We move totes on dollies and small shelves around a warehouse by hand, over the same routes all day.
We want a driverless single-fork lift truck that finds its way by laser mapping, without floor markers.

1. It carries 300 kg, with the load's centre 345 mm from the end where the fork enters.
2. Our dollies have a clear entry 340 mm wide and an underside 80 mm above the floor. The shelves' underside is at 130 mm. It must raise either clear of the floor.
3. Loads stand up to 1,300 mm high, and the truck must still find its way with one on board.
4. Truck: at most 1,050 mm long, 450 mm wide, 1,700 mm high and 250 kg with battery.
5. Empty, it turns on the spot inside a 1,400 mm circle.
6. It reaches 1.2 m/s fully laden and works an 8-hour shift on one charge.
7. Floors are dry, level indoor concrete, uneven by up to 3 mm under the truck.
8. It charges itself at our docks: 48 V, 20 A, through two sprung shoes on the dock's centreline, 90 and 130 mm above the floor. Each is 80 mm wide and 16 mm high, and reaches 45 mm out of the dock.
9. People walk the same aisles. It should meet ISO 3691-4, and stop within 2 m from full speed with a full load.
10. Staff must be able to stop it, give it jobs at the truck, and push it away after a breakdown.
11. One fitter changes the battery with the truck on its wheels.
12. We plan 300 trucks a year, at a build cost under €12,000 each.

# The design

**Where the load's weight goes**

The load is 300 × 9.81 = 2,943 N, 345 mm behind the fork's heel. A counterbalanced truck would have to hold this with its own 250 kg at most. Even with its axle right at the heel, its centre of mass must lie 300 × 345 / 250 = 414 mm ahead. With its mass spread evenly, that makes a body about 830 mm deep, and with the fork it passes 1,050 mm. So wheels go under the fork.

A fixed leg carries two swivel castors near the fork's tip, and the fork is an inverted tray that rises over it. A pallet truck's rocking wheel levers would save the leg, but they tilt a castor's swivel axis as they lift. The load's centre lies 455 mm behind the drive axle. The tip wheels touch down at 515 mm, or 479 mm when the castors swing round, so the load always stays between the wheels.

**Turning in 1,400 mm**

One steered drive wheel with fixed wheels under the fork would turn about the fixed wheels. A 400 mm wide nose inside a 700 mm radius may then reach √(700² − 200²) = 671 mm ahead of them. Less the 345 mm to the load's centre, 326 mm remains for lift, drive, battery and electrics. That is too little.

Two drive wheels that steer by their difference in speed turn the truck about their own axle. The farthest point is the fork's tip corner: √(590² + 150²) = 609 mm.

**Fitting the drives between the wheels**

A planetary gearbox with its motor in line is about 220 mm long, and each side has 145 mm inside its wheel. Right-angle gearboxes with upright motors fit. A 400 W servo gives 1.27 Nm. Through 20:1 that is about 23 Nm at the wheel, and 3,000 rpm gives 1.41 m/s on a 180 mm wheel. Rolling at 3% and speeding up at 0.5 m/s² takes about 414 N for 521 kg, or 19 Nm a wheel. Turning on the spot while laden castors swing round is estimated at 26 Nm, a short load against a 68 Nm peak. That is 289 N at each tread, and the grip for it must be worked out from the laden drive wheels' loads.

The wheel core is cast ductile iron, turned, with a TPU tread moulded on. It is a cup that reaches in over the gearbox, so the tread runs close to the bearings.

**Keeping the drive wheels on the floor**

With six wheel stations on a rigid frame, 3 mm of unevenness can unload a drive wheel. Each drive wheel therefore shares a rocker with a front castor, on a 16 mm pin 118 mm ahead of the axle. It swings 2.5° each way, about 5 mm at the wheel. A spring compressed by 20 mm at 8 N/mm presses its wheel end down with about 160 N.

The frame then rests on the rocker pins and the tip castors. The tip takes 2,943 × 573 / 633 = 2.66 kN of the load, plus about 0.33 kN of truck, and about 3.2 kN in all when its castors swing round. Each bought castor is rated at 400 kg, or 3.9 kN, so one can carry it all.

**A lift that cannot pull the fork down**

A hydraulic cylinder needs a pump, valves and oil. I use the wheels' servo again, through 10:1 and a 25 × 5 ball screw. It lifts at 25 mm/s and is limited to 4.5 kN, against 3.3 kN for load and fork. Its brake holds the height. One servo for three jobs serves the price.

The fork's bracket only rests on the nut's carrier. If the fork comes down on something, the nut runs on, and only the weight of fork and load presses.

The carriage runs on two size 25 rails with blocks 270 mm apart. The screw lifts 467 mm ahead of the load's centre, which puts 2,943 × 467 / 270 = 5.1 kN on each pair, 2.5 kN a block.

**Arms, deck and leg**

Two S355 arms, 15.9 × 55 mm in the upright, carry the deck. Each takes 2,943 × 383.5 / 2 = 564 Nm. At the lowest screw hole the section modulus is about 6,470 mm³, which gives 87 MPa. The heel's inside corner has an 11 mm radius and no weld near it. I estimate 145 MPa there, to be tested.

The leg is part of the 19 mm S355 base plate, with two 15.9 mm ribs on it. Where it leaves the tower, 1.24 kNm over 26,700 mm³ gives 46 MPa.

**A frame that 300 a year can pay for**

Castings or pressings would need tools that this volume does not repay. The frame is laser or plasma cut plate, welded. Its two tower sides are 12.7 mm S235, thick enough to take the battery's, electrics' and covers' screws in their edges. The mast is flat bar, milled on both faces and bolted to four seats, so the rails do not depend on the weldment. Covers are 1.9 mm DC01, laser cut, bent and powder coated. Their 6.5 mm holes let them float 1.25 mm each way on M4 screws.

**Seeing over the load, and around the nose**

Loads reach 1,300 mm and the roof limit is 1,700 mm. The navigation lidar's window stands at 1,456 to 1,492 mm, on a 60 mm square post. A 3D lidar and a camera look ahead and down from the same post. Two obstacle lidars hang in slots in the nose's corners, and a distance sensor looks out of the leg's tip.

**Stopping and docking**

The stop button, bumper, lidar fields and tip sensor go to a safety relay, not to the navigation controller. The motors' brakes give about 1.1 m/s² laden. From 1.41 m/s, with 0.2 s of delay, that is 0.28 + 0.90 = 1.2 m, inside the 1.5 m field. A key switch releases the wheel brakes for pushing, but never the lift's. That takes the truck's own 24 V, which is gone with a flat battery or a dead safety relay. So a socket above the key takes a portable 24 V pack, which feeds the two wheel brakes directly, 14 W in all, and only while the key is turned and holds the drives off. The stop button doesn't act on the pack: the brakes bite when the button on the pack is let go.

Two copper strips sit in the nose at the shoes' heights, 23 mm behind the bumper's front. A relay keeps them dead until the truck has docked.

**Leads, assembly and service**

Head cables run down inside the post. Leads to the rockers and fork hang slack from clips on a cross bar.

The frame is welded, tapped and coated first. Tip castors and rockers follow. The lift is built on the bench and comes in from behind as one unit. Then come the scanner bridge, electrics, battery, post, console and covers.

For a battery change, the fitter takes off the front cover (six screws), undoes two in the nose, lifts it off its pins, unplugs its light, and draws out the 16 kg pack after four more screws and five plugs.

**Check against the brief**

1. 300 kg at 345 mm: met for a still load, with an estimated 145 MPa at the heel against S355's 355 MPa. Fatigue there and in the welds must still be worked out. The tip should sink about 7 mm; to be tested.
2. Entry: to be tested. The fork is 300 mm wide, but its top comes down to 75 mm, only 5 mm under a dolly, and the floor can take 3 mm of that. Lift: met. The top rises to 150 mm, so a shelf still clears the floor by about 13 mm where the tip sinks.
3. Sight over 1,300 mm loads: met, from 1,456 mm up; on a dolly lifted by 70 mm they reach 1,370 mm.
4. Size and mass: met, at 914 mm long, about 405 mm wide over screw heads and vent, 1,502.5 mm high and about 221 kg.
5. Turning circle: met, 1,218 mm.
6. Speed: met, 1.41 m/s. Shift: to be tested; 1,680 Wh at a mean 200 W is 8.4 h, with little in hand. A pack that has lost 5% of its capacity falls short, so the pack must grow unless the draw proves lower.
7. Floor: to be tested. The rockers' travel covers 3 mm, but the frame still stands on four points, so a twisted floor can lift one tip castor or partly unload a drive wheel. The wheel loads on such a floor must be worked out first.
8. Docks: met for the strips' place and current. Whether the truck docks within the 10 mm that they allow sideways is to be tested.
9. Stop within 2 m: 1.2 m calculated, to be tested. ISO 3691-4: missed. The corner lidars and tip sensor are not certified for safety, a choice made for price, and the fork's skirts are unguarded. The truck must not work among people until this is put right. Certified safety scanners must replace the corner lidars, and pressure-sensitive edges on the fork's skirts and tip, where no such scanner fits, must stop wheels and lift. Fork first, the truck must creep no faster than the tip's edge can stop it, and with a load that reaches past the tip, only where people are kept out. Scanners and edges cost money and room, and a dolly leaves only 20 mm on each side of the fork, so entry with the edges on is to be tested.
10. Stop button and touchscreen: met. Releasing the wheels: met, by the key alone while the battery and the safety relay work, and otherwise by key and portable pack. A pack is kept at the docks. The push itself isn't shown: laden, rolling alone takes 521 × 9.81 × 0.03 = 153 N, and the gearboxes' drag must be measured and added.
11. Battery change: met.
12. Cost: not costed; it must be added up against the €12,000 before release. The shared servo, uncertified lidars and untooled sheet covers serve it; certified scanners will add to it.

Other weak spots: the tip wheels stand only 206 mm apart at their outer treads, so tall loads must corner slowly. The controller must slow down for bends, and the safety relay must stop the truck above a limit worked out from the tallest load's centre of mass, with the brakes biting in the bend, and tested; routes will take longer. The front castors pass under 4 mm from the base plate, and under 2 mm with a rocker at its stop, so their wells must be widened. A hard knock can bend a corner lidar's support and upset its aim. After one that its inertial sensor feels, the controller holds the truck until a fitter has checked the aim. Whether the sensor feels every such knock is to be tested. The controller also checks both lidars' aim against the dock's face on the way in to charge. That shows a lidar turned sideways, but hardly a tilted one: at 5° the upright face seems only 0.4% farther away. So before each shift staff stand a block that just reaches up into the scan 1.5 m ahead of each lidar, and the controller lets the truck drive only if both see it; a lidar tilted up looks over it. But until the next check a knock that the sensor missed leaves the truck driving with a wrong aim. So the scanner bridge's wings must be stiffened or shielded until no such knock can bend them.

Open points, not yet in the model that follows. All hold up its release:
- detecting people, and the edges on the fork's skirts and tip
- speed in bends
- the corner lidars' supports
- the front castors' wells
- the battery's capacity

design.py (build123d, millimetres) builds the pieces and their assembly, and ends with product, the parts list, where each made piece names the folder of its shop programs. Its other words: bodies: what moves as one, the first standing still; joins: how the copies of a body hold; joints: a tree, each at 0 in the pose drawn; stops: copies that meet at the end of a range; couples: gears, screws, belts and cables; followers: pushed along until they touch; rolls: how it runs on the floor; springs: their two ends; cables: drawn only; order: each copy with the way it comes from, and how far; show: about six seconds of the product at work; along: threaded on before the wire is fixed; carries: the load of its use; yearly: how many are made in a year; spec: the ratings, loads, sizes and flows of such a product; drives: what moves each axis; tools: tool points with their payload. Part 1 of 4:

FILE: design.py
"""Single-fork laser SLAM truck for 300 kg.

The datum lies on the floor under the middle of the drive axle: x across, the console toward -y, the fork toward +y.
Frame plates and covers are sized from that datum; of each pair, copy 1 is on the right (+x).
"""

from math import cos, hypot, radians, sin, sqrt, tan

from build123d import *


SIDES = (1, -1)
UP, DOWN, RIGHT, LEFT, FRONT, REAR = (0, 0, 1), (0, 0, -1), (1, 0, 0), (-1, 0, 0), (0, -1, 0), (0, 1, 0)
ON_BASE = (Align.CENTER, Align.CENTER, Align.MIN)
HANGING = (Align.CENTER, Align.CENTER, Align.MAX)

# Stock thicknesses, each with its inside bend radius
THIN = 1.21
SKIN, SKIN_R = 1.9, 2
SHEET, SHEET_R = 3.04, 3
STOUT, STOUT_R = 4.76, 5
QUARTER, THREE_EIGHTHS, HALF_INCH, FIVE_EIGHTHS, HEAVY = 6.35, 9.53, 12.7, 15.88, 19.05
PITCH = {3: 0.5, 4: 0.7, 5: 0.8, 6: 1, 8: 1.25, 10: 1.5}
TIGHT, BUSH_TIGHT = 0.01, 0.04  # interference of k6 and m6 seats, and of an r6 bush
CLEAR = {3: 3.4, 4: 4.5, 5: 5.5, 6: 6.6, 8: 9, 10: 11}
DOWEL_D, DOWEL_L, DOWEL_SLIP = 8, 24, 8.1  # the lift's dowels, and the holes that slip over them

# Body
HALF_W, NOSE_Y, FACE_Y, SEAM_Y, BACK_Y = 200, -302, -240, -11, 105
CORNER, BACK_CORNER = 30, 20
SKIRT_Z, NOSE_Z, TOP_Z, CONSOLE_Y = 39.5, 238, 1120, -78
GAP = 0.6  # between covers, and round the lenses: twice what cutting and bending stray
FRAME_GAP = 1.2  # between the covers and the welded frame's top plate and console
COVER_HOLE, FLANGE_D = 6.5, {4: 9.4, 6: 13.6}  # a cover floats 1.25 each way under its screws' flanges
TOP_R = 5  # along the top's rear edge
SEAM_RISE = NOSE_Z - NOSE_Y  # on the slanted seam, z = y + SEAM_RISE
CONSOLE_RISE = TOP_Z - CONSOLE_Y  # on the console, z = y + CONSOLE_RISE
ARCH_R = 99
SCAN_SLOT, SCAN_LOW, SCAN_HIGH = 100, 90, 128
LIGHT_W, FRONT_LIGHT_L, FRONT_LIGHT_Z, SIDE_LIGHT_L, SIDE_LIGHT_AT = 10, 240, 188, 332, (-126, 336)
LENS_RIM, LENS_T, LED_T, LED_BACK_T, LED_PLUG_IN = 6, 6, 2, 1.6, 30
VENT_AT, VENT_W, FAN_PITCH = (29, 244), 48, 32
SERVICE_Y, SERVICE_Z, SERVICE_X, SERVICE_HOLE = 37, (600, 650, 700), 194, 34  # charging socket, brake release and its pack's socket, sunk in the left panel
BRACKETS, BRACKET_PITCH = ((SEAM_Y, 534), (SEAM_Y, 1100), (-194.5, 350)), 13
GREY_SCREWS = [(y - BRACKET_PITCH / 2, z) for y, z in BRACKETS]
SKIRT_SCREW = (-106, 49)
SIDE_SCREWS = [(y + BRACKET_PITCH / 2, z) for y, z in BRACKETS[:2]] + [SKIRT_SCREW]
REAR_SCREWS_Z = range(230, 1071, 210)
NOSE_FLANGE, NOSE_PINS, NOSE_PIN_H, SLOPE_SCREW_Y = (110, 20), [(40 * s, -289) for s in SIDES], 4, -223
BUMPER_D, BUMPER_H, BUMPER_R = 22, 15, 55

# Chassis
FLOOR_GAP = 20
BASE_Z = FLOOR_GAP + HEAVY
LEG_HALF = 141
TOWER_X = 101.6
TOWER_OUT, TOWER_MID = TOWER_X + HALF_INCH, TOWER_X + HALF_INCH / 2
TOWER_BACK, TOWER_TOP, HORN_Y = BACK_Y - 2 * SKIN, TOP_Z - QUARTER, FACE_Y + 6
TOP_HALF, TOP_CORNER = HALF_W - SKIN - FRAME_GAP, BACK_CORNER + 1.5
RIB_X, RIB_Y, TONGUE_HALF = (12, 66), (50, 540), 34
TIE_HOLE, TOWER_TIES, HOIST_AT = 14, [(-178, z) for z in (250, 315, 420)], (40, 1070)
PANEL_Y, PANEL_SCREWS_Z = -100, (677, 815)
BATTERY, BATTERY_Y, BATTERY_Z, BATTERY_SCREWS_Z = (186, 160, 300), -207, 182, (385, 455)
SPEAKER_AT, SPEAKER_PITCH = (-35, 450), 76
CABLE_HOLE = 36
CABLE_BAR_Y, CABLE_BAR_Z, CLIP_W, CLIP_T, CLIP_REACH = -34.5, 400, 10, 1, 9
TIP_LEAD_X, HEEL_LEAD_X, LEG_CLIPS_Y = -4, 6, (-10, 35)
CLIPS = {7: [(55, 1), (-35, 1)], 5: [(35, -1), (-55, -1)], 3: [(HEEL_LEAD_X, 1)], 4: [(TIP_LEAD_X, -1)]}  # by the lead's diameter: its x, and the side of the screw

# Running gear
AXLE_Z, WHEEL_IN, WHEEL_W, TREAD_W, CORE_D, CORE_BORE = 90, 145, 52, 40, 148, 134
HUB_CIRCLE, HUB_PILOT, HUB_RECESS, WEB_T = 44, 30, (60, 6.5), 16
HUB_DOWEL_D, HUB_DOWEL_L, HUB_DOWEL_SLIP = 5, 16, 5.1  # the wheel's dowels, and the holes of the gearbox's flange that they slip into
CREST_D, CREST_W = 166, 36  # a rib on the rim, which the tread wraps
CASTOR_H, CASTOR_D, TRAIL, CASTOR_PLATE, CASTOR_PLATE_T, CASTOR_PITCH = 60, 50, 18, 80, 4, 66
CASTOR_TREAD, CASTOR_TRACK, CASTOR_CROWN, CASTOR_FORK_R = 19, 26, 100, 38
WELL_R = 52  # the wheels sweep R 48; that leaves 7 to the fork's skirts, and a neck of 21 ahead of each front well
FRONT_CASTOR, TIP_CASTOR, PAD_W = (117.5, -211 - TRAIL), (90, 515 - TRAIL), 86
CASTOR_BRIDGE_W, CASTOR_BRIDGE_Z, CASTOR_SEAT, CASTOR_SEAT_R = 106, BASE_Z + FIVE_EIGHTHS, (96, 82), 8.5
CASTOR_SEAT_X = TIP_CASTOR[0] + (CASTOR_SEAT[0] - CASTOR_SEAT[1]) / 2
PIVOT, PIN_D, BUSH_D, BOSS_D, BOSS_L, BUSH_FLANGE, END_PLAY = (-118, 75), 16, 20, 32, 32, 2, 0.4
BOSS_X = TOWER_OUT + END_PLAY + BUSH_FLANGE
LUG_X = BOSS_X + BOSS_L + BUSH_FLANGE + END_PLAY
BEAM_X, ROCK, TOE_Y, TAIL_Y = 123, 2.5, -176, 97
SPRING_AT, SPRING_OD, SPRING_WIRE, SPRING_COILS, SPRING_FREE = (131, 82), 22, 2.8, 11, 79
GUIDE_D, GUIDE_L, GUIDE_HEAD, GUIDE_THREAD, GUIDE_WASHER = 12, 80, (18, 9), (10, 16), (13, 24, 2.5)  # ISO 7379 shoulder screw
GEAR_SPIGOT, GEAR_CIRCLE, GEAR_RATIO, GEAR_MOTOR, GEAR_TOP = 80, 100, 20, 78, 65
GEAR_FACE = WHEEL_IN + WHEEL_W - WEB_T - BEAM_X
SERVO_W, SERVO_L, SERVO_PILOT, SERVO_CIRCLE, SERVO_SHAFT = 60, 135, 50, 70, 14  # 60 mm servo flange
INPUT_TOP, INPUT_PLAY, COLLAR_D, COLLAR_W, COLLAR_SLIT = -5, 0.02, 34, 10, 1  # a gearbox's clamping input, from the motor's face
COLLAR_SCREW_D, COLLAR_SCREW_AT, COLLAR_ACCESS = 4, (-11, 5), 8  # the seat of its screw, and the hole that leads to it


def stop_height(y):
    """Height of a rocker's edge at y that meets the base plate at the end of the swing."""
    return round(PIVOT[1] + (BASE_Z - PIVOT[1] + abs(y - PIVOT[0]) * sin(radians(ROCK))) / cos(radians(ROCK)), 1)


TOE_Z, TAB_Z = stop_height(TOE_Y), stop_height(TAIL_Y)
SPRING_Z = TAB_Z + THREE_EIGHTHS
SPRING_L = BASE_Z + GUIDE_L - GUIDE_WASHER[2] - SPRING_Z

# Fork
FORK_W, FORK_L, FORK_H, HEEL_Y, FORK_Z, LOAD_CENTRE = 300, 480, 60, 110, 80, 345
LOWERED, RAISED = 75, 150  # the fork's top at the ends of the stroke; a dolly is carried at 90 to 95
TIP_Y = HEEL_Y + FORK_L
SKIRT_HOLES, SKIRT_HOLE_D = ((150, 58), (503, 67)), 4.5
HINGE_Z, FLAP_TILT, FLAP_SWING, FLAP, SWITCH_Z = 162, 20, 7, (160, 65), 112
HEEL_PLATE_Y, HEEL_PLATE_Z = HEEL_Y - SHEET, (77, 209)
KNUCKLE_R, LEAF_T, HINGE_W, HINGE_HOLES, SWITCH_PITCH = 4, 3, 100, [(35 * s, 14) for s in SIDES], 30
TIP_SENSOR_Y, TIP_SENSOR_PITCH = 569, 34
TIP_NOTCH_HALF, TIP_WEB = 64, 7  # the tip plate's notch, and what stays above it

# Lift
MAST_W, MAST_Y, MAST_Z, MAST_L, MAST_SEAT, LAND_H = 177.8, 18, 370, 460, 18, 2
MAST_TOP, MAST_HOLES_Y = MAST_Z + MAST_L, MAST_Y + MAST_SEAT / 2
MAST_SCREWS, MAST_WASHER, MAST_LUG, MAST_PLAY = [(76 * s, z) for s in SIDES for z in (440, 795)], (10.5, 20, 2), (40, 60), 0.6
RAIL_X, RAIL_W, RAIL_H, RAIL_HOLES = 50, 23, 22, range(20, MAST_L, 60)  # size 25 profile rail
BLOCK_W, BLOCK_H, BLOCK_PITCH, BLOCK_THREAD, BLOCKS_Z = 48, 40, 35, 8, (430, 700)
CARRIAGE_W, CARRIAGE_T, CARRIAGE_BAR, CARRIAGE_Z, CARRIAGE_L, COUNTERBORE = 152.4, 15.5, 17.462, 385, 360, (11, 6.5)
CARRIAGE_LAND, CARRIAGE_GAP = (-25.5, RAIL_X - BLOCK_W / 2), 70  # the lands' sides, and the room between their ends
RAIL_Y = MAST_Y + MAST_SEAT
CARRIAGE_Y = RAIL_Y + BLOCK_H
ARM_Y, ARM_SCREWS_Z, ARM_DOWEL_Z, ARM_HOLES_Y = (44, 99), (400, 430, 465, 665, 700, 730), 565, CARRIAGE_Y + CARRIAGE_T / 2
ARM_OUT = CARRIAGE_W / 2 + FIVE_EIGHTHS
SUPPORT_W, SUPPORT_H, SUPPORT_PITCH, FOOT_UNIT, HEAD_UNIT = 95, 30, 75, (470, 26), (700, 42)  # EF20 and EK20: height and length
SCREW_Y, SCREW_D, SCREW_LEAD, JOURNAL_D, SCREW_TOP, LIFT_RATIO = MAST_Y - SUPPORT_H, 25, 5, 20, 797, 10
NUT_Z, NUT_D, NUT_CIRCLE, NUT_ANGLES = 540, 40, 51, (0, 45, 135, 180, 225, 315)  # DIN 69051 nut, 25 x 5
NUT_BRACKET, NUT_BRACKET_NOSE, NUT_BRACKET_PITCH, NUT_FLOAT = (66.675, 50.8), 30, (40, 30), 1.5
CARRIER_W, CARRIER_Z = 68, NUT_Z - HALF_INCH
PAD_T, WINDOW_W, WINDOW_R = 5, 70, 8.5
WINDOW_Z = (CARRIER_Z + LOWERED - FORK_Z - PAD_T, NUT_Z + NUT_BRACKET[1] + RAISED - FORK_Z + PAD_T)
COUPLING_Z, REDUCER_L, MOTOR_PLATE_X, MOTOR_DOWEL_X = 772, 85, 38, 20
REDUCER_Z = MAST_TOP + HALF_INCH
END_SWITCHES = [(64, CARRIAGE_Z + CARRIAGE_L + end - FORK_Z) for end in (LOWERED + 3, RAISED - 3)]  # they see the arm's top edge 3 before a stop

# Corner scanners and charging contacts
SCANNER_AT, SCANNER_PITCH, ROOF_Z = (162, -264), 32, 172
BRIDGE_HALF, BRIDGE_SCREWS = 55, [(35 * s, -240) for s in SIDES]
STAY_W, STAY_Z, STAY_HOLE = 24, 212, 9  # the tabs that hang the bridge's wings on the tower
CONTACT, CONTACT_R, CONTACT_Z, CONTACT_PITCH, CONTACT_WINDOW = (100, 20, 12.7), 4, 110, 40, (110, 70)
BLOCK, BLOCK_R, POCKET_D, CONTACT_PLAY, CONTACT_SCREW_X, BLOCK_SCREW_X = (120, 80, 20), 6, 11, 0.2, 25, 40
SLEEVE, SLEEVE_HOLE, CONTACT_WASHER = (5.3, 8, BLOCK[2] - POCKET_D), 8.2, (5.3, 15, 1.2)
TERMINAL_HOLE, RISER, LUG_T, LUG_L, LUG_BARREL = 26, (5.3, 10, 8), 1, 21, 7.5
BRIDGE_Y = NOSE_Y + SKIN + GAP + BLOCK[2]

# Console: x across, and the distance down the slope as a negative y
SCREEN, SCREEN_CUT, SCREEN_AT, GLASS = (204, 150), (192, 138), (0, -114), (154, 87)
FITTING_X, FITTING_ROWS, STOP_ROW, FITTING_HOLE = 146, (-101, -162), -44, 22.3  # IEC 60947-5-1 hole
CONSOLE_SCREWS, CONSOLE_SCREW_DEPTH, CLAMP_X = (-15, -75), 22, 60

# Post and head
POST_W, POST_WALL, POST_R, POST_TOP, FOOT, FOOT_PITCH = 60.325, 3, 5, 1376, (150, 66), (112, 40)
POST_Z = TOP_Z + QUARTER
HEAD_Z = POST_TOP + STOUT
NOTCH_Y, NOTCH_Z, NOTCH_H, NOTCH_SLOPE, YOKE_HALF, YOKE_HOLE = -12, 1319, 72, 50, 35, 14
TILT_PIVOT, TILT_R, TILT_RANGE, CRADLE_Y, DOME_PITCH = (-22, 1331), 38, (-10, 41), -73, (48, 36)
GUARD_X, GUARD_Y, GUARD_TOP, GUARD_LEAN, GUARD_L, GUARD_TOP_L, GUARD_SCREW = 94, -3, 1456, 12, 98, 72, (76, 42)
PILLARS, PILLAR_H, LIDAR_W, LIDAR_PITCH, OVERALL_H = ((37, -14), (-37, -14), (0, 38)), 25, 59, 44, 1502.5
LIDAR_Z = HEAD_Z + PILLAR_H + SHEET
LIDAR_PLUG, HEAD_HOLE = (0, 10), 16
ANTENNA_Z, CAMERA_AT, CAMERA_TILT, CAMERA_HALF, CAMERA_LOCK = 1146, (-88, 1180), 28, 9, (4, -20)
SMA_D, SMA_PITCH, SMA_Z = 6.35, 0.706, (2, 7)  # RP-SMA thread, 1/4-36
CAMERA_SCREWS = [(10, z) for z in (1170, 1202)]
CAMERA_CABLE_Z, CAMERA_CABLE_HOLE = 1220, 8.5

# Electrical plate: x across and the height
PANEL, PANEL_Z = (340, 455), 515
PANEL_FACE = PANEL_Y - SHEET
PANEL_TIES, TIE_SLOT = [(x, z) for z in (665, 830) for x in (-150, -75, 0, 75, 150)], (8, 4, 12)  # length, width and pitch of a pair
DRIVERS, DRIVER_PITCH = [(x, 590) for x in (80, -80, 0)], 118  # right, left, lift
CONTROLLER_AT, CONTROLLER_PITCH = (-70, 900), (160, 100)
BOARD, BOARD_R, BOARD_AT, BOARD_PITCH, STANDOFF_H = (140, 90, 1.6), 3, (95, 895), (130, 80), 8
BOARD_PLUGS = {name: (x, y) for y, row in ((35, ("drives", "controller", "screen", "left light", "right light", "front light")),
                                           (-35, ("release", "switch", "safety", "supply", "charge", "fan"))) for x, name in zip(range(-50, 51, 20), row)}
MODULE_RAIL_Z, MODULE_RAIL_SCREWS = 745, (-150, 0, 150)
MODULES = {"Breaker": (157, 18), "Fuse holder": (139, 18), "Contactor": (110, 40), "Charge relay": (75, 26), "Power block": (35, 54),
           "Converter": (-10, 36), "Safety relay": (-52.5, 45), "Network switch": (-105, 60), "Radio": (-150, 30)}  # x and width


# ---------------------------------------------------------------- patterns, planes and features

def grid(w, h, about=(0, 0)):
    return [(about[0] + a * w / 2, about[1] + b * h / 2) for a in SIDES for b in SIDES]


def ring(d, angles):
    return [(d / 2 * cos(radians(a)), d / 2 * sin(radians(a))) for a in angles]


def symmetric(*half):
    """An outline from its right half."""
    return [*half, *[(-u, v) for u, v in reversed(half)]]


def aimed(point, way):
    return Plane(origin=point, z_dir=way).location


def outward(side, x, y, z):
    """z points out of the truck's side, and y up."""
    return Plane(origin=(side * x, y, z), x_dir=(0, side, 0), z_dir=(side, 0, 0)).location


def forward(x, y, z):
    return Plane(origin=(x, y, z), x_dir=RIGHT, z_dir=FRONT).location


def rearward(x, y, z):
    return Plane(origin=(x, y, z), x_dir=LEFT, z_dir=REAR).location


def lengthwise(side, x, t, y=0, z=0):
    """An upright plate of thickness t whose inner face is x from the middle; its own x is the truck's y."""
    return Plane(origin=(x if side > 0 else -x - t, y, z), x_dir=REAR, z_dir=RIGHT).location


def sloped(y, z):
    """On a face that falls toward the front at 45 degrees."""
    return Plane(origin=(0, y, z), x_dir=RIGHT, z_dir=(0, -1, 1)).location


def setback(angle, t, r):
    """From a bend's outside corner to where the flat begins."""
    return (r + t) * tan(radians(angle / 2))


def fold(plane, start, end, angle, t, r):
    """Adds a bend to the edge start-end of a wall that lies left of it and stands t thick on the plane.

    It bends toward the plane's z. The plane that is returned continues the wall's sketch beyond the bend.
    """
    a, b = plane.from_local_coords(start), plane.from_local_coords(end)
    axis = Axis(a + plane.z_dir * (t + r), a - b)
    section = Face(Wire.make_polygon([a, b, b + plane.z_dir * t, a + plane.z_dir * t]))
    add(Solid.revolve(section, angle, axis))
    origin = axis.position + (plane.origin - axis.position).rotate(axis, angle)
    return Plane(origin=origin, x_dir=plane.x_dir.rotate(axis, angle), z_dir=plane.z_dir.rotate(axis, angle))


def turned(*profile):
    """A solid of revolution about z from (radius, z) corners."""
    return Solid.revolve(Face(Wire.make_polygon([(r, 0, z) for r, z in profile])), 360, Axis.Z)


def tap(d, depth):
    """Cuts blind tapped holes along -z at the current locations; the tap drill goes three pitches further."""
    r, floor = (d - PITCH[d]) / 2, -depth - 3 * PITCH[d]
    add(turned((0, 0), (d / 2, 0), (d / 2, -depth), (r, -depth), (r, floor), (0, floor - r * tan(radians(31)))), mode=Mode.SUBTRACT)


def dowel_hole():
    """Cuts blind reamed holes for half a dowel along -z at the current locations."""
    r, floor = DOWEL_D / 2, -DOWEL_L / 2 - 2
    add(turned((0, 0), (r, 0), (r, floor), (0, floor - r * tan(radians(31)))), mode=Mode.SUBTRACT)


def countersink(d, depth):
    """Cuts through holes for ISO 10642 screws at the current locations."""
    CounterSinkHole(CLEAR[d] / 2, 1.12 * d, depth, counter_sink_angle=90)


def bore(d, depth, lead=0.5):
    """Cuts a seat along -z at the current locations, with a lead-in."""
    add(turned((0, 0), (d / 2 + lead, 0), (d / 2, -lead), (d / 2, -depth), (0, -depth)), mode=Mode.SUBTRACT)


def corners_at(sketch, *points):
    return [v for v in sketch.vertices() if any(hypot(v.X - u, v.Y - w) < 0.01 for u, w in points)]


CONSOLE = sloped(CONSOLE_Y, TOP_Z)
NOSE_SLOPE = sloped(NOSE_Y, NOSE_Z)
SERVO_HOLES = ring(SERVO_CIRCLE, range(45, 360, 90))
GEAR_HOLES = ring(GEAR_CIRCLE, range(45, 360, 90))
HUB_HOLES, HUB_DOWELS = ring(HUB_CIRCLE, range(0, 360, 60)), ring(HUB_CIRCLE, (90, 270))
NUT_HOLES = ring(NUT_CIRCLE, NUT_ANGLES)
SCANNER_HOLES = ring(SCANNER_PITCH, (45, 225))
CONSOLE_HOLES = [(p.Y, p.Z) for p in ((CONSOLE * Pos(0, v, -CONSOLE_SCREW_DEPTH)).position for v in CONSOLE_SCREWS)]
SLOPE_SCREW_V = (SLOPE_SCREW_Y - NOSE_Y) * sqrt(2)
SUPPORT_HOLES = [(s * SUPPORT_PITCH / 2, z + length / 2) for z, length in (FOOT_UNIT, HEAD_UNIT) for s in SIDES]
SUPPORT_DOWELS = [*[((SUPPORT_W + DOWEL_D) / 2, z + length / 2) for z, length in (FOOT_UNIT, HEAD_UNIT)], *[(22 * s, HEAD_UNIT[0] - DOWEL_D / 2) for s in SIDES]]
BLOCK_HOLES = [hole for s in SIDES for z in BLOCKS_Z for hole in grid(BLOCK_PITCH, BLOCK_PITCH, (s * RAIL_X, z))]
NUT_BRACKET_HOLES = grid(*NUT_BRACKET_PITCH, (0, NUT_Z + NUT_BRACKET[1] / 2))
CLIP_HOLES = [x + side * CLIP_REACH for leads in CLIPS.values() for x, side in leads]
LEG_CLIP_HOLES = [(TIP_LEAD_X + CLIP_REACH, y) for y in LEG_CLIPS_Y]
CONTACT_HOLES = grid(2 * CONTACT_SCREW_X, CONTACT_PITCH)
TILT_HOLES = [TILT_PIVOT, (TILT_PIVOT[0] - TILT_R, TILT_PIVOT[1])]
MODULE_HOLES = [*[(x, z + s * DRIVER_PITCH / 2) for x, z in DRIVERS for s in SIDES], *grid(*CONTROLLER_PITCH, CONTROLLER_AT)]


# The cover brackets are welded last, clamped to a gauge on the edges of top plate and base plate. Every thread that holds a cover
# is then drilled and tapped through one jig, which rests on the same edges.

def make_base_plate():
    nose_r, (castor_x, castor_y), tip_y = BUMPER_R - BUMPER_D, FRONT_CASTOR, TIP_CASTOR[1]
    nose_half = HALF_W - BUMPER_D
    with BuildPart() as plate:
        with BuildSketch() as outline:
            Polygon(*symmetric((nose_half, NOSE_Y), (nose_half, castor_y - 27), (castor_x, castor_y - 27), (castor_x, castor_y + WELL_R),
                               (HALF_W, castor_y + WELL_R), (HALF_W, -ARCH_R), (LEG_HALF, -ARCH_R), (LEG_HALF, -62), (BEAM_X - 3, -62),
                               (BEAM_X - 3, 62), (LEG_HALF, 62), (LEG_HALF, tip_y - WELL_R), (60, tip_y - WELL_R), (TONGUE_HALF, tip_y - 30),
                               (TONGUE_HALF, tip_y + 30), (60, tip_y + WELL_R), (60, TIP_Y)), align=None)
            fillet(corners_at(outline, (nose_half, NOSE_Y), (-nose_half, NOSE_Y)), nose_r)
            with Locations(*[(s * castor_x, castor_y) for s in SIDES]):  # the front castors swivel in these wells
                Circle(WELL_R, mode=Mode.SUBTRACT)
            with Locations(*[(s * (ARM_OUT - FIVE_EIGHTHS / 2), 185) for s in SIDES]):  # the fork arms sink into these slots
                SlotOverall(310, 24, rotation=90, mode=Mode.SUBTRACT)
        extrude(amount=HEAVY)
        with Locations(*[(s * SPRING_AT[0], SPRING_AT[1]) for s in SIDES]):
            Hole(GUIDE_THREAD[0] / 2)
        with Locations(*BRIDGE_SCREWS):
            Hole(6 / 2)
        with Locations(*NOSE_PINS):
            Hole(5 / 2)
        with Locations(*[(s * TIP_SENSOR_PITCH / 2, TIP_SENSOR_Y, HEAVY) for s in SIDES], *[(x, y, HEAVY) for x, y in LEG_CLIP_HOLES]):
            tap(4, 10)
    return plate.part


def make_tower_side():
    under_nose, under_console = SEAM_RISE - SKIN * sqrt(2), TOWER_TOP - CONSOLE_Y
    toe_y, drive_window = PIVOT[0] - 22, (-58, 48, 348)
    window_top = [(y, drive_window[2]) for y in drive_window[:2]]
    with BuildPart() as side:
        with BuildSketch() as outline:
            Polygon((toe_y, BASE_Z), (drive_window[0], BASE_Z), *window_top, (drive_window[1], BASE_Z), (TOWER_BACK, BASE_Z), (TOWER_BACK, TOWER_TOP),
                    (CONSOLE_Y, TOWER_TOP), (-135, -135 + under_console), (-135, 1025), (PANEL_Y, 990), (PANEL_Y, 490), (BATTERY_Y, 490),
                    (BATTERY_Y, BATTERY_Y + under_nose), (HORN_Y, HORN_Y + under_nose), (HORN_Y, 200), (toe_y, 150), align=None)
            fillet(corners_at(outline, *window_top), 25)
            with Locations((-122, 355)):
                RectangleRounded(66, 200, 20, mode=Mode.SUBTRACT)
            with Locations((-40, 680), (-40, 945)):  # cable ways
                RectangleRounded(70, 200, 20, mode=Mode.SUBTRACT)
            with Locations(*TOWER_TIES):
                Circle(TIE_HOLE / 2, mode=Mode.SUBTRACT)
            with Locations(HOIST_AT):  # for a shackle, with the covers off
                Circle(25 / 2, mode=Mode.SUBTRACT)
        extrude(amount=HALF_INCH)
        with Locations(PIVOT):
            Hole(PIN_D / 2)
        with Locations(*END_SWITCHES):
            Hole(12 / 2)
        with Locations(*CONSOLE_HOLES):
            Hole(5 / 2)
        with Locations(*[(SPEAKER_AT[0], SPEAKER_AT[1] + s * SPEAKER_PITCH / 2) for s in SIDES]):
            Hole(4 / 2)
        middle, inset = HALF_INCH / 2, SKIN / sqrt(2)
        with Locations(*[aimed((TOWER_BACK, z, middle), RIGHT) for z in REAR_SCREWS_Z],
                       aimed((SLOPE_SCREW_Y + inset, SLOPE_SCREW_Y + SEAM_RISE - inset, middle), (-1, 1, 0))):
            tap(4, 10)
        with Locations(*[aimed((PANEL_Y, z, middle), LEFT) for z in PANEL_SCREWS_Z]):
            tap(5, 11)
        with Locations(*[aimed((BATTERY_Y, z, middle), LEFT) for z in BATTERY_SCREWS_Z], aimed((HORN_Y, STAY_Z, middle), LEFT)):
            tap(6, 15)
    return side.part


def make_top_plate():
    """Its rounded rear edge reaches out over the side panels' flanges."""
    with BuildPart() as plate:
        with BuildSketch():
            Polygon(*symmetric((TOP_HALF, CONSOLE_Y), (TOP_HALF, BACK_Y - TOP_CORNER), (TOP_HALF - TOP_CORNER, BACK_Y)), align=None)
            Circle(CABLE_HOLE / 2, mode=Mode.SUBTRACT)
        extrude(amount=QUARTER)
        fillet(plate.edges().filter_by(Axis.X).group_by(Axis.Y)[-1].sort_by(Axis.Z)[-1], TOP_R)
        with Locations(*grid(*FOOT_PITCH)):
            Hole(6 / 2)
    return plate.part


def make_pivot_lug():
    r, height = 18, PIVOT[1] - BASE_Z
    with BuildPart() as lug:
        with BuildSketch():
            Circle(r)
            Rectangle(2 * r, height, align=(Align.CENTER, Align.MAX))
        extrude(amount=HALF_INCH)
        Hole(PIN_D / 2)
    return lug.part


def make_leg_rib():
    """Two of these lie on the leg: they stiffen it, carry the castor bridge, and guard the tip sensor's lead between them."""
    (inner, outer), (front, tip), waist, neck = RIB_X, RIB_Y, TIP_CASTOR[1] - WELL_R - 6, TONGUE_HALF - 4
    with BuildPart() as rib:
        with BuildSketch():
            Polygon((inner, front), (outer, front), (outer, waist - 6), (neck, waist + 30), (neck, tip), (inner, tip), align=None)
        extrude(amount=FIVE_EIGHTHS)
    return rib.part


def make_castor_bridge():
    """The tip castors slide into its milled seats from the sides."""
    with BuildPart() as bridge:
        with BuildSketch():
            RectangleRounded(2 * TIP_CASTOR[0] + PAD_W, CASTOR_BRIDGE_W, 8)
        extrude(amount=HALF_INCH)
        with BuildSketch():
            with Locations(*[(s * CASTOR_SEAT_X, 0) for s in SIDES]):
                RectangleRounded(*CASTOR_SEAT, CASTOR_SEAT_R)
        extrude(amount=CASTOR_H - CASTOR_BRIDGE_Z, mode=Mode.SUBTRACT)
        with Locations(*[hole for s in SIDES for hole in grid(CASTOR_PITCH, CASTOR_PITCH, (s * TIP_CASTOR[0], 0))]):
            Hole(6 / 2)
    return bridge.part


def make_mast_ledge():
    """The mast stands on it, and its horns guide the mast down between the tower's sides."""
    seat_half, depth, horn = MAST_W / 2 + MAST_PLAY, 18, 15
    with BuildPart() as ledge:
        with BuildSketch():
            Polygon(*symmetric((TOWER_X, -depth), (TOWER_X, horn), (seat_half + 4, horn), (seat_half, horn - 8), (seat_half, 0)), align=None)
        extrude(amount=HALF_INCH)
    return ledge.part


def make_mast_seat():
    """Four of these hold the mast by its face; the wide hole takes up what the weldment strays."""
    with BuildPart() as seat:
        with BuildSketch() as outline:
            Rectangle(*MAST_LUG, align=(Align.MAX, Align.CENTER))
            fillet(outline.vertices().group_by(Axis.X)[0], 12)
        extrude(amount=HALF_INCH)
        with Locations((MAST_SCREWS[0][0] - TOWER_X, 0)):
            Hole(12 / 2)
    return seat.part


def make_battery_tray():
    half, depth, lip = TOWER_X - SHEET - SHEET_R, BATTERY[1] - 15, 30
    with BuildPart() as tray:
        with BuildSketch():
            Rectangle(2 * half, depth, align=(Align.CENTER, Align.MIN))
        extrude(amount=SHEET)
        for s in SIDES:
            wall = fold(Plane.XY, *[(s * half, 0), (s * half, depth)][::s], 90, SHEET, SHEET_R)
            with BuildSketch(wall):
                with Locations((s * (half + lip / 2), depth / 2)):
                    Rectangle(lip, depth)
            extrude(amount=SHEET)
    return tray.part


def make_cable_bar():
    """The leads that move with the rockers and the fork are clipped to it, and so is the tip sensor's."""
    with BuildPart() as bar:
        with BuildSketch():
            Rectangle(2 * TOWER_X, 20)
        extrude(amount=STOUT)
        with Locations(*[(x, 0) for x in CLIP_HOLES]):
            Hole(4 / 2)
    return bar.part


def make_cover_bracket():
    half, height = 13, 24
    leg = HALF_W - SKIN - TOWER_OUT - STOUT - STOUT_R
    with BuildPart() as bracket:
        with BuildSketch():
            Rectangle(2 * half, height)
            with Locations(*[(s * BRACKET_PITCH / 2, 0) for s in SIDES]):
                Circle(4 / 2, mode=Mode.SUBTRACT)
        extrude(amount=STOUT)
        with BuildSketch(fold(Plane.XY, (half, -height / 2), (half, height / 2), 90, STOUT, STOUT_R)):
            with Locations((half + leg / 2, 0)):
                Rectangle(leg, height)
        extrude(amount=STOUT)
    return bracket.part


def make_service_bracket():
    """It holds the charging socket, the brake release and its pack's socket behind the left panel, which comes off without their leads."""
    half = 22
    height, leg = SERVICE_Z[-1] - SERVICE_Z[0] + 2 * half, SERVICE_X - TOWER_OUT - SHEET - SHEET_R
    with BuildPart() as bracket:
        with BuildSketch():
            Rectangle(2 * half, height)
            with Locations(*[(0, z - SERVICE_Z[1]) for z in SERVICE_Z]):
                Circle(FITTING_HOLE / 2, mode=Mode.SUBTRACT)
        extrude(amount=SHEET)
        with BuildSketch(fold(Plane.XY, (half, -height / 2), (half, height / 2), 90, SHEET, SHEET_R)):
            with Locations((half + leg / 2, 0)):
                Rectangle(leg, height)
        extrude(amount=SHEET)
    return bracket.part


def make_skirt_tab():
    foot = BASE_Z - SKIRT_SCREW[1]
    with BuildPart() as tab:
        with BuildSketch() as outline:
            Polygon((-18, foot), (6, foot), (6, 8), (-18, 8), align=None)
            fillet(outline.vertices().group_by(Axis.Y)[-1], 4)
        extrude(amount=STOUT)
        Hole(4 / 2)
    return tab.part


# ---------------------------------------------------------------- rockers and wheels

def make_rocker_beam():
    """Drive at one end, castor at the other; its toe meets the base plate when the drive wheel has risen 5."""
    pad_top, low, high = CASTOR_H + THREE_EIGHTHS, AXLE_Z - 52, AXLE_Z + 52
    with BuildPart() as beam:
        with BuildSketch() as outline:
            Polygon((-200, pad_top), (TOE_Y, pad_top), (TOE_Y, TOE_Z), (TOE_Y + 12, TOE_Z), (-150, 49), (-64, 49), (-50, low), (56, low),
                    (56, high), (-50, high), (-140, 101), (-185, 80), (-200, 76), align=None)
            fillet(corners_at(outline, (56, high), (-50, high)), 14)
        extrude(amount=HALF_INCH)
        with Locations((0, AXLE_Z, HALF_INCH)):
            Hole(GEAR_SPIGOT / 2)
            with Locations(*GEAR_HOLES):
                Hole(CLEAR[6] / 2)
        chamfer(beam.edges().filter_by(GeomType.CIRCLE).filter_by(lambda e: abs(e.radius - GEAR_SPIGOT / 2) < 0.01), 0.5)
        with Locations(PIVOT):
            Hole(BOSS_D / 2 + 0.2)
    return beam.part


def make_rocker_boss():
    with BuildPart() as boss:
        Cylinder(BOSS_D / 2, BOSS_L, align=ON_BASE)
        Hole(BUSH_D / 2)
        chamfer(boss.edges().filter_by(GeomType.CIRCLE), 0.5)
    return boss.part


def make_castor_pad():
    half, tail = PAD_W / 2, TOE_Y - FRONT_CASTOR[1]
    with BuildPart() as pad:
        with BuildSketch() as outline:
            Polygon(*symmetric((half, -half), (half, tail)), align=None)
            fillet(outline.vertices(), 6)
        extrude(amount=THREE_EIGHTHS)
        with Locations(*grid(CASTOR_PITCH, CASTOR_PITCH)):
            Hole(6 / 2)
    return pad.part


def make_spring_tab():
    """The spring's seat; it meets the base plate when the drive wheel has dropped 5."""
    with BuildPart() as tab:
        with BuildSketch() as outline:
            Polygon(*symmetric((12.5, 56 - SPRING_AT[1]), (12.5, TAIL_Y - SPRING_AT[1])), align=None)
            fillet(outline.vertices().group_by(Axis.Y)[-1], 4)
            SlotOverall(18, 15, rotation=90, mode=Mode.SUBTRACT)
        extrude(amount=THREE_EIGHTHS)
    return tab.part


CLIP_PLAY = 0.8
PIN_GRIP = LUG_X + HALF_INCH - TOWER_X + CLIP_PLAY
PIN_HEAD, PIN_TAIL, PIN_PLAY, CLIP_GROOVE, CLIP_SLOT = (22, 4), 5, 0.03, (12, 1.3), 1.5  # groove for DIN 6799 12


def make_pivot_pin():
    with BuildPart() as pin:
        Cylinder(PIN_HEAD[0] / 2, PIN_HEAD[1], align=ON_BASE)
        chamfer(pin.edges().sort_by(Axis.Z)[-1], 0.5)
        Cylinder((PIN_D - PIN_PLAY) / 2, PIN_GRIP + PIN_TAIL, align=HANGING)
        chamfer(pin.edges().sort_by(Axis.Z)[0], 1)
        with BuildSketch(Plane.XY.offset(-PIN_GRIP)):
            Circle(PIN_D)
            Circle(CLIP_GROOVE[0] / 2, mode=Mode.SUBTRACT)
        extrude(amount=-CLIP_SLOT, mode=Mode.SUBTRACT)
    return pin.part


def make_rocker_spring():
    with BuildPart() as spring:
        Cylinder(SPRING_OD / 2, SPRING_L, align=ON_BASE)
        Hole(SPRING_OD / 2 - SPRING_WIRE)
    return spring.part


def rim_crest():
    r, low, high = CREST_D / 2, (WHEEL_W - CREST_W) / 2, (WHEEL_W + CREST_W) / 2
    return turned((CORE_D / 2, low), (r - 1, low), (r, low + 1), (r, high - 1), (r - 1, high), (CORE_D / 2, high))


def make_wheel_core():
    """A cup that reaches in over the gearbox, so that the tread runs under its bearings."""
    with BuildPart() as core:
        Cylinder(CORE_D / 2, WHEEL_W, align=ON_BASE)
        chamfer(core.edges().filter_by(GeomType.CIRCLE), 1)
        add(rim_crest())
        with Locations(aimed((0, 0, 0), DOWN)):
            bore(CORE_BORE, WHEEL_W - WEB_T, 1)
        with Locations(aimed((0, 0, WHEEL_W - WEB_T), DOWN)):
            bore(HUB_PILOT, WEB_T)
        with Locations((0, 0, WHEEL_W)):
            bore(*HUB_RECESS)
        with Locations(*HUB_HOLES):
            Hole(CLEAR[6] / 2)
        with Locations(*[aimed((x, y, WHEEL_W - WEB_T), DOWN) for x, y in HUB_DOWELS]):
            bore(HUB_DOWEL_D, WEB_T)
    return core.part


def make_tyre():
    """Polyurethane of 92 Shore A, moulded onto the primed rim and round its crest."""
    shoulder = (WHEEL_W - TREAD_W) / 2
    with BuildPart() as tyre:
        with BuildSketch(Plane.XZ) as section:
            Polygon((CORE_D / 2, 1), (AXLE_Z - 13, 1), (AXLE_Z, shoulder), (AXLE_Z, WHEEL_W - shoulder), (AXLE_Z - 13, WHEEL_W - 1),
                    (CORE_D / 2, WHEEL_W - 1), align=None)
            fillet(section.vertices().group_by(Axis.X)[-1], 2)
        revolve(axis=Axis.Z)
        add(rim_crest(), mode=Mode.SUBTRACT)
    return tyre.part


# ---------------------------------------------------------------- lift

def make_mast():
    """Flat bar, milled on both faces. The rails butt against the land between their seats, and the screw's supports against dowels."""
    with BuildPart() as mast:
        with BuildSketch():
            Rectangle(MAST_W, MAST_L, align=(Align.CENTER, Align.MIN))
        extrude(amount=MAST_SEAT)
        Box(2 * RAIL_X - RAIL_W, MAST_L, MAST_SEAT + LAND_H, align=(Align.CENTER, Align.MIN, Align.MIN))
        with BuildSketch():
            with Locations((0, sum(WINDOW_Z) / 2 - MAST_Z)):
                RectangleRounded(WINDOW_W, WINDOW_Z[1] - WINDOW_Z[0], WINDOW_R)
        extrude(amount=MAST_SEAT + LAND_H, mode=Mode.SUBTRACT)
        with Locations(*[(s * RAIL_X, y) for s in SIDES for y in RAIL_HOLES]):
            Hole(6 / 2)
        with Locations(*[(x, z - MAST_Z) for x, z in SUPPORT_HOLES + MAST_SCREWS]):
            Hole(10 / 2)
        with Locations(*[(-x, z - MAST_Z) for x, z in SUPPORT_DOWELS]):
            Hole(DOWEL_D / 2)
        with Locations(*[aimed((s * MOTOR_PLATE_X, MAST_L, MAST_SEAT / 2), REAR) for s in SIDES]):
            tap(8, 15)
        with Locations(*[aimed((s * MOTOR_DOWEL_X, MAST_L, MAST_SEAT / 2), REAR) for s in SIDES]):
            dowel_hole()
    return mast.part


def make_stop_pad():
    with BuildPart() as pad:
        with BuildSketch():
            RectangleRounded(48, 16, 3)
        extrude(amount=PAD_T)
    return pad.part


def make_motor_plate():
    with BuildPart() as plate:
        with BuildSketch():
            with Locations((0, 7)):
                RectangleRounded(104, 88, 8)
        extrude(amount=HALF_INCH)
        with Locations((0, 0, HALF_INCH)):
            bore(SERVO_PILOT, HALF_INCH)
        with Locations(*SERVO_HOLES):
            Hole(CLEAR[5] / 2)
        with Locations(*[(s * MOTOR_PLATE_X, MAST_HOLES_Y - SCREW_Y) for s in SIDES]):
            Hole(CLEAR[8] / 2)
        with Locations(*[(s * MOTOR_DOWEL_X, MAST_HOLES_Y - SCREW_Y) for s in SIDES]):
            Hole(DOWEL_SLIP / 2)
    return plate.part


def make_nut_carrier():
    """It is bolted to the ball nut, and its tongue runs in the mast's window, which keeps the nut from turning."""
    with BuildPart() as carrier:
        with BuildSketch() as outline:
            Polygon(*symmetric((CARRIER_W / 2, -NUT_BRACKET_NOSE), (CARRIER_W / 2, RAIL_Y + LAND_H + 4 - SCREW_Y)), align=None)
            fillet(outline.vertices(), 4)
        extrude(amount=HALF_INCH)
        with Locations(aimed((0, 0, 0), DOWN)):
            bore(NUT_D, HALF_INCH)
        with Locations(*NUT_HOLES):
            Hole(6 / 2)
    return carrier.part


def make_nut_bracket():
    """It reaches through the mast from the carriage, and only rests on the nut carrier.

    So the nut finds its own place beside the rails, and runs on alone if the fork comes down on something: the drive cannot pull the fork down.
    """
    (width, height), reach = NUT_BRACKET, CARRIAGE_Y - SCREW_Y
    with BuildPart() as bracket:
        with BuildSketch():
            Polygon(*symmetric((width / 2, -NUT_BRACKET_NOSE), (width / 2, reach)), align=None)
        extrude(amount=height)
        with Locations(aimed((0, 0, 0), DOWN)):
            bore(NUT_D + 2 * NUT_FLOAT, height, 1)
        with Locations(*[aimed((x, reach, z - NUT_Z), REAR) for x, z in NUT_BRACKET_HOLES]):
            tap(8, 17)
    return bracket.part


def make_carriage_plate():
    """Its lands are the blocks' reference edge, and the upper one bears on the nut bracket."""
    (left, right), bracket_top = CARRIAGE_LAND, NUT_Z + NUT_BRACKET[1] - CARRIAGE_Z
    with BuildPart() as plate:
        Box(CARRIAGE_W, CARRIAGE_L, CARRIAGE_T, align=(Align.CENTER, Align.MIN, Align.MIN))
        with BuildSketch():
            for low, high in ((0, bracket_top - CARRIAGE_GAP), (bracket_top, CARRIAGE_L)):
                Polygon((-right, low), (-left, low), (-left, high), (-right, high), align=None)
        extrude(amount=CARRIAGE_T - CARRIAGE_BAR)
        with Locations(*[(x, z - CARRIAGE_Z, CARRIAGE_T) for x, z in BLOCK_HOLES]):
            CounterBoreHole(CLEAR[6] / 2, COUNTERBORE[0] / 2, COUNTERBORE[1])
        with Locations(*[(x, z - CARRIAGE_Z) for x, z in NUT_BRACKET_HOLES]):
            Hole(CLEAR[8] / 2)
        with Locations(*[aimed((s * CARRIAGE_W / 2, z - CARRIAGE_Z, CARRIAGE_T / 2), (s, 0, 0)) for s in SIDES for z in ARM_SCREWS_Z]):
            tap(8, 17)
        with Locations(*[aimed((s * CARRIAGE_W / 2, ARM_DOWEL_Z - CARRIAGE_Z, CARRIAGE_T / 2), (s, 0, 0)) for s in SIDES]):
            dowel_hole()
    return plate.part


# ---------------------------------------------------------------- fork

def make_fork_arm():
    """Deepest at the heel, where it runs in a slot of the base plate. Nothing is welded to the heel's inside corner, or within 30 of it."""
    (front, back), under_deck, top = ARM_Y, FORK_Z - STOUT, CARRIAGE_Z + CARRIAGE_L
    sole, toe = FLOOR_GAP + FORK_Z - LOWERED, TIP_CASTOR[1] - CASTOR_BRIDGE_W / 2 - 6
    with BuildPart() as arm:
        with BuildSketch() as outline:
            Polygon((front, sole), (170, sole), (330, 47), (toe, 54), (toe, under_deck), (back, under_deck), (back, top), (front, top), align=None)
            fillet(corners_at(outline, (back, under_deck)), HEEL_Y - back)
            fillet(corners_at(outline, (front, sole)), 16)
        extrude(amount=FIVE_EIGHTHS)
        with Locations(*[(ARM_HOLES_Y, z) for z in ARM_SCREWS_Z]):
            Hole(CLEAR[8] / 2)
        with Locations((ARM_HOLES_Y, ARM_DOWEL_Z)):
            Hole(DOWEL_SLIP / 2)
    return arm.part


def make_fork_deck():
    """An inverted tray, built upside down."""
    half, skirt = FORK_W / 2 - STOUT - STOUT_R, FORK_H - STOUT - STOUT_R
    with BuildPart() as deck:
        with BuildSketch():
            Rectangle(2 * half, FORK_L, align=(Align.CENTER, Align.MIN))
        extrude(amount=STOUT)
        for s in SIDES:
            wall = fold(Plane.XY, *[(s * half, 0), (s * half, FORK_L)][::s], 90, STOUT, STOUT_R)
            with BuildSketch(wall):
                with Locations((s * (half + skirt / 2), FORK_L / 2)):
                    Rectangle(skirt, FORK_L)
            extrude(amount=STOUT)
        with Locations(*[aimed((0, y - HEEL_Y, FORK_Z - z), RIGHT) for y, z in SKIRT_HOLES]):
            Hole(SKIRT_HOLE_D / 2)
    return deck.part


def make_fork_tip_plate():
    """The leg's tip and its sensor look out through the notch. Lowered under load, the deck lands on the castor bridge and the notch clears the sensor."""
    half, height = FORK_W / 2 - STOUT, FORK_H - STOUT
    with BuildPart() as plate:
        with BuildSketch() as outline:
            Polygon(*symmetric((half, 0), (half, -height), (TIP_NOTCH_HALF, -height), (TIP_NOTCH_HALF, -TIP_WEB)), align=None)
            fillet(corners_at(outline, *symmetric((half, 0), (TIP_NOTCH_HALF, -TIP_WEB))), STOUT_R)
        extrude(amount=STOUT)
    return plate.part

def make_heel_plate():
    """It is welded to the deck's front edge, clear of the arms."""
    with BuildPart() as plate:
        with BuildSketch():
            with Locations((0, sum(HEEL_PLATE_Z) / 2 - HINGE_Z)):
                RectangleRounded(192, HEEL_PLATE_Z[1] - HEEL_PLATE_Z[0], 5)
            with Locations((0, SWITCH_Z - HINGE_Z)):
                Circle(7, mode=Mode.SUBTRACT)
                with Locations(*[(s * SWITCH_PITCH / 2, 0) for s in SIDES]):
                    Circle(CLEAR[3] / 2, mode=Mode.SUBTRACT)
        extrude(amount=SHEET)
        with Locations(*HINGE_HOLES):
            Hole(3 / 2)
    return plate.part


def make_flap_stop():
    """It takes the dolly's knock off flap, hinge and switch; built about the hinge's height on the heel plate's face."""
    tilt, back = radians(FLAP_TILT - FLAP_SWING), 1 + THIN
    with BuildPart() as stop:
        with BuildSketch():
            face = [(KNUCKLE_R + drop * tan(tilt) - back / cos(tilt), -drop) for drop in (72, 56)]
            Polygon((0, face[1][1]), (0, face[0][1]), *face, align=None)
        extrude(amount=HALF_INCH)
    return stop.part


def make_heel_flap():
    """A seated dolly pushes it onto the roller switch."""
    with BuildPart() as flap:
        with BuildSketch():
            with Locations((0, -6 - FLAP[1] / 2)):
                RectangleRounded(*FLAP, 4)
            with Locations(*[(x, -y) for x, y in HINGE_HOLES]):
                Circle(CLEAR[3] / 2, mode=Mode.SUBTRACT)
        extrude(amount=THIN)
    return flap.part


# ---------------------------------------------------------------- covers

CREASE = setback(45, SKIN, SKIN_R)
SQUARE = setback(90, SKIN, SKIN_R)
FACE_HALF = HALF_W - CORNER - CREASE
FACET = CORNER * sqrt(2)


def make_grey_cover():
    low, high = FACE_Y + SEAM_RISE + SKIN + 2 * GAP, FACE_Y + CONSOLE_RISE
    facet_end = FACE_HALF + FACET - 2 * CREASE
    shift = facet_end - (FACE_Y + CORNER + CREASE)  # on a side wall, the sketch's x is y + shift
    seam = SEAM_Y - GAP
    face = Plane(rearward(0, FACE_Y, 0))
    with BuildPart() as cover:
        with BuildSketch(face):
            Polygon(*symmetric((FACE_HALF, low), (FACE_HALF, high)), align=None)
        extrude(amount=SKIN)
        for s in SIDES:
            facet = fold(face, *[(s * FACE_HALF, low), (s * FACE_HALF, high)][::s], 45, SKIN, SKIN_R)
            edge = [(s * facet_end, low + CORNER), (s * facet_end, high + CORNER + CREASE)]
            with BuildSketch(facet):
                Polygon((s * FACE_HALF, low), *edge, (s * FACE_HALF, high), align=None)
            extrude(amount=SKIN)
            with BuildSketch(fold(facet, *edge[::s], 45, SKIN, SKIN_R)):
                Polygon(edge[0], (s * (seam + shift), seam + SEAM_RISE + 2 * GAP), (s * (seam + shift), TOP_Z), (s * (CONSOLE_Y + shift), TOP_Z),
                        edge[1], align=None)
                with Locations(*[(s * (y + shift), z) for y, z in GREY_SCREWS]):
                    Circle(COVER_HOLE / 2, mode=Mode.SUBTRACT)
            extrude(amount=SKIN)
    return cover.part


def make_nose():
    """Its foot drops over two pins in the base plate and two screws hold its slope, so it comes off with the truck on its wheels."""
    top, foot, flange_half = NOSE_Z - CREASE, BASE_Z + SQUARE, NOSE_FLANGE[0] / 2
    slot_x, facet_end, slope_half = HALF_W - SCAN_SLOT, FACE_HALF + FACET - CREASE - 1.6, FACE_HALF - 2
    face = Plane(rearward(0, NOSE_Y, 0))
    with BuildPart() as nose:
        with BuildSketch(face):
            Polygon(*symmetric((flange_half, foot), (flange_half, foot + 2), (flange_half + 2, foot + 2), (flange_half + 2, SKIRT_Z), (FACE_HALF, SKIRT_Z),
                               (FACE_HALF, SCAN_LOW), (slot_x, SCAN_LOW), (slot_x, SCAN_HIGH), (FACE_HALF, SCAN_HIGH), (FACE_HALF, top)), align=None)
            with Locations((0, FRONT_LIGHT_Z)):
                Rectangle(FRONT_LIGHT_L + GAP, LIGHT_W + GAP, mode=Mode.SUBTRACT)
            with Locations((0, CONTACT_Z)):
                RectangleRounded(*CONTACT_WINDOW, 6, mode=Mode.SUBTRACT)
        extrude(amount=SKIN)
        for s in SIDES:
            for low, high, rise in ((SKIRT_Z, SCAN_LOW, 0), (SCAN_HIGH, top, CORNER)):
                with BuildSketch(fold(face, *[(s * FACE_HALF, low), (s * FACE_HALF, high)][::s], 45, SKIN, SKIN_R)):
                    Polygon((s * FACE_HALF, low), (s * facet_end, low), (s * facet_end, high + rise), (s * FACE_HALF, high), align=None)
                extrude(amount=SKIN)
        with BuildSketch(fold(face, (slope_half, top), (-slope_half, top), 45, SKIN, SKIN_R)):
            crest, side = top - CREASE, HALF_W - SKIN - GAP
            Polygon(*symmetric((slope_half, top), (slope_half + 2.5, top + 2), (side, crest + FACET + 2), (side, crest + 91 * sqrt(2))), align=None)
            with Locations(*[(s * TOWER_MID, crest + SLOPE_SCREW_V) for s in SIDES]):
                Circle(COVER_HOLE / 2, mode=Mode.SUBTRACT)
        extrude(amount=SKIN)
        with BuildSketch(fold(face, (-flange_half, foot), (flange_half, foot), 90, SKIN, SKIN_R)):
            Polygon(*symmetric((flange_half, foot + SQUARE - NOSE_FLANGE[1]), (flange_half, foot)), align=None)
            with Locations(*[(x, foot + SQUARE - (y - NOSE_Y)) for x, y in NOSE_PINS]):
                Circle(CLEAR[5] / 2, mode=Mode.SUBTRACT)
        extrude(amount=SKIN)
    return nose.part


def side_panel(vent):
    """A side panel with the vent or the service holes, built on the left; its sketch has the truck's y for its x."""
    front, seam, arch_top, flange_top = NOSE_Y + CORNER, SEAM_Y + GAP, AXLE_Z + ARCH_R, TOWER_TOP - FRAME_GAP
    back = BACK_Y - BACK_CORNER - CREASE
    facet_end = back + BACK_CORNER * sqrt(2) - 2 * CREASE
    shift = facet_end + HALF_W - BACK_CORNER - CREASE  # on the rear flange, the sketch's x is shift less the distance from the middle
    side = Plane.YZ.offset(-HALF_W)
    with BuildPart() as panel:
        with BuildSketch(side) as outline:
            Polygon((front, SKIRT_Z), (-ARCH_R, SKIRT_Z), (-ARCH_R, arch_top), (back, arch_top), (back, TOP_Z), (seam, TOP_Z), (seam, seam + SEAM_RISE),
                    (front, front + SEAM_RISE), (front, SCAN_HIGH), (NOSE_Y + SCAN_SLOT, SCAN_HIGH), (NOSE_Y + SCAN_SLOT, SCAN_LOW), (front, SCAN_LOW), align=None)
            fillet(corners_at(outline, (-ARCH_R, arch_top)), ARCH_R)
            with Locations(SIDE_LIGHT_AT):
                Rectangle(SIDE_LIGHT_L + GAP, LIGHT_W + GAP, rotation=45, mode=Mode.SUBTRACT)
            with Locations(*SIDE_SCREWS):
                Circle(COVER_HOLE / 2, mode=Mode.SUBTRACT)
            if vent:
                with Locations(VENT_AT):
                    Circle(18, mode=Mode.SUBTRACT)
                with Locations(*grid(FAN_PITCH, FAN_PITCH, VENT_AT)):
                    Circle(CLEAR[3] / 2, mode=Mode.SUBTRACT)
            else:
                with Locations(*[(SERVICE_Y, z) for z in SERVICE_Z]):
                    Circle(SERVICE_HOLE / 2, mode=Mode.SUBTRACT)
        extrude(amount=SKIN)
        facet = fold(side, (back, arch_top), (back, TOP_Z), 45, SKIN, SKIN_R)
        with BuildSketch(facet) as corner:
            Polygon((back, arch_top), (facet_end, arch_top), (facet_end, TOP_Z), (back, TOP_Z), align=None)
            fillet(corners_at(corner, (facet_end, TOP_Z)), TOP_R)
        extrude(amount=SKIN)
        with BuildSketch(fold(facet, (facet_end, arch_top), (facet_end, flange_top), 45, SKIN, SKIN_R)):
            Polygon((facet_end, arch_top), (shift - 99, arch_top), (shift - 99, flange_top), (facet_end, flange_top), align=None)
            with Locations(*[(shift - TOWER_MID, z) for z in REAR_SCREWS_Z]):
                Circle(COVER_HOLE / 2, mode=Mode.SUBTRACT)
        extrude(amount=SKIN)
    return panel.part


def make_left_panel():
    return side_panel(vent=False)


def make_right_panel():
    return mirror(side_panel(vent=True), Plane.YZ)


def make_rear_panel():
    """It lies under the side panels' flanges; the fan's air leaves by its slots."""
    with BuildPart() as panel:
        with BuildSketch():
            Polygon(*symmetric((TOWER_OUT + 3, 210), (TOWER_OUT + 3, TOWER_TOP - FRAME_GAP)), align=None)
            with Locations(*[(s * TOWER_MID, z) for s in SIDES for z in REAR_SCREWS_Z]):
                Circle(COVER_HOLE / 2, mode=Mode.SUBTRACT)
            with Locations((0, 1030)), GridLocations(74, 12, 2, 6):
                SlotOverall(60, 4, mode=Mode.SUBTRACT)
        extrude(amount=SKIN)
    return panel.part


def make_console():
    half = TOP_HALF
    foot = (FACE_Y + SKIN + FRAME_GAP - CONSOLE_Y) * sqrt(2)
    with BuildPart() as console:
        with BuildSketch():
            Polygon(*symmetric((half - CORNER + 1, foot), (half, foot + FACET - 1), (half, -SHEET - GAP)), align=None)
            with Locations(SCREEN_AT):
                Rectangle(*SCREEN_CUT, mode=Mode.SUBTRACT)
            with Locations(*[(s * FITTING_X, v) for s in SIDES for v in FITTING_ROWS], (FITTING_X, STOP_ROW)):
                Circle(FITTING_HOLE / 2, mode=Mode.SUBTRACT)
        extrude(amount=SHEET)
    return console.part


def make_console_rib():
    """Stitch welded under the console, and screwed to the tower's side."""
    with BuildPart() as rib:
        with BuildSketch():
            Polygon((-6, -SHEET), (-200, -SHEET), (-200, -9), (-88, -32), (-6, -32), align=None)
            with Locations(*[(v, -CONSOLE_SCREW_DEPTH) for v in CONSOLE_SCREWS]):
                Circle(CLEAR[5] / 2, mode=Mode.SUBTRACT)
        extrude(amount=SHEET)
    return rib.part


def make_console_shim():
    """The ribs drop over the tower with its thickness to spare; it fills the gap on the left."""
    with BuildPart() as shim:
        with BuildSketch():
            with Locations((sum(CONSOLE_SCREWS) / 2, -CONSOLE_SCREW_DEPTH - 8)):
                RectangleRounded(CONSOLE_SCREWS[0] - CONSOLE_SCREWS[1] + 16, 32, 3)
            with Locations(*[(v, -CONSOLE_SCREW_DEPTH) for v in CONSOLE_SCREWS]):
                Circle(CLEAR[6] / 2, mode=Mode.SUBTRACT)
        extrude(amount=THIN)
    return shim.part


LENS_CORNER_R, LED_GROOVE = 3.5, (9, 3)


def lens(length):
    """Its ridge fills the cover's slot, its rim is glued behind the cover, and the LEDs shine into its groove."""
    with BuildPart() as bar:
        with BuildSketch():
            RectangleRounded(length + 2 * LENS_RIM, LIGHT_W + 2 * LENS_RIM, LENS_CORNER_R)
        extrude(amount=-LENS_T)
        Box(length, LIGHT_W, SKIN, align=ON_BASE)
        with BuildSketch(Plane.XY.offset(-LENS_T)):
            RectangleRounded(length, LED_GROOVE[0], LENS_CORNER_R)
        extrude(amount=LED_GROOVE[1], mode=Mode.SUBTRACT)
    return bar.part


def make_front_lens():
    return lens(FRONT_LIGHT_L)


def make_side_lens():
    return lens(SIDE_LIGHT_L)
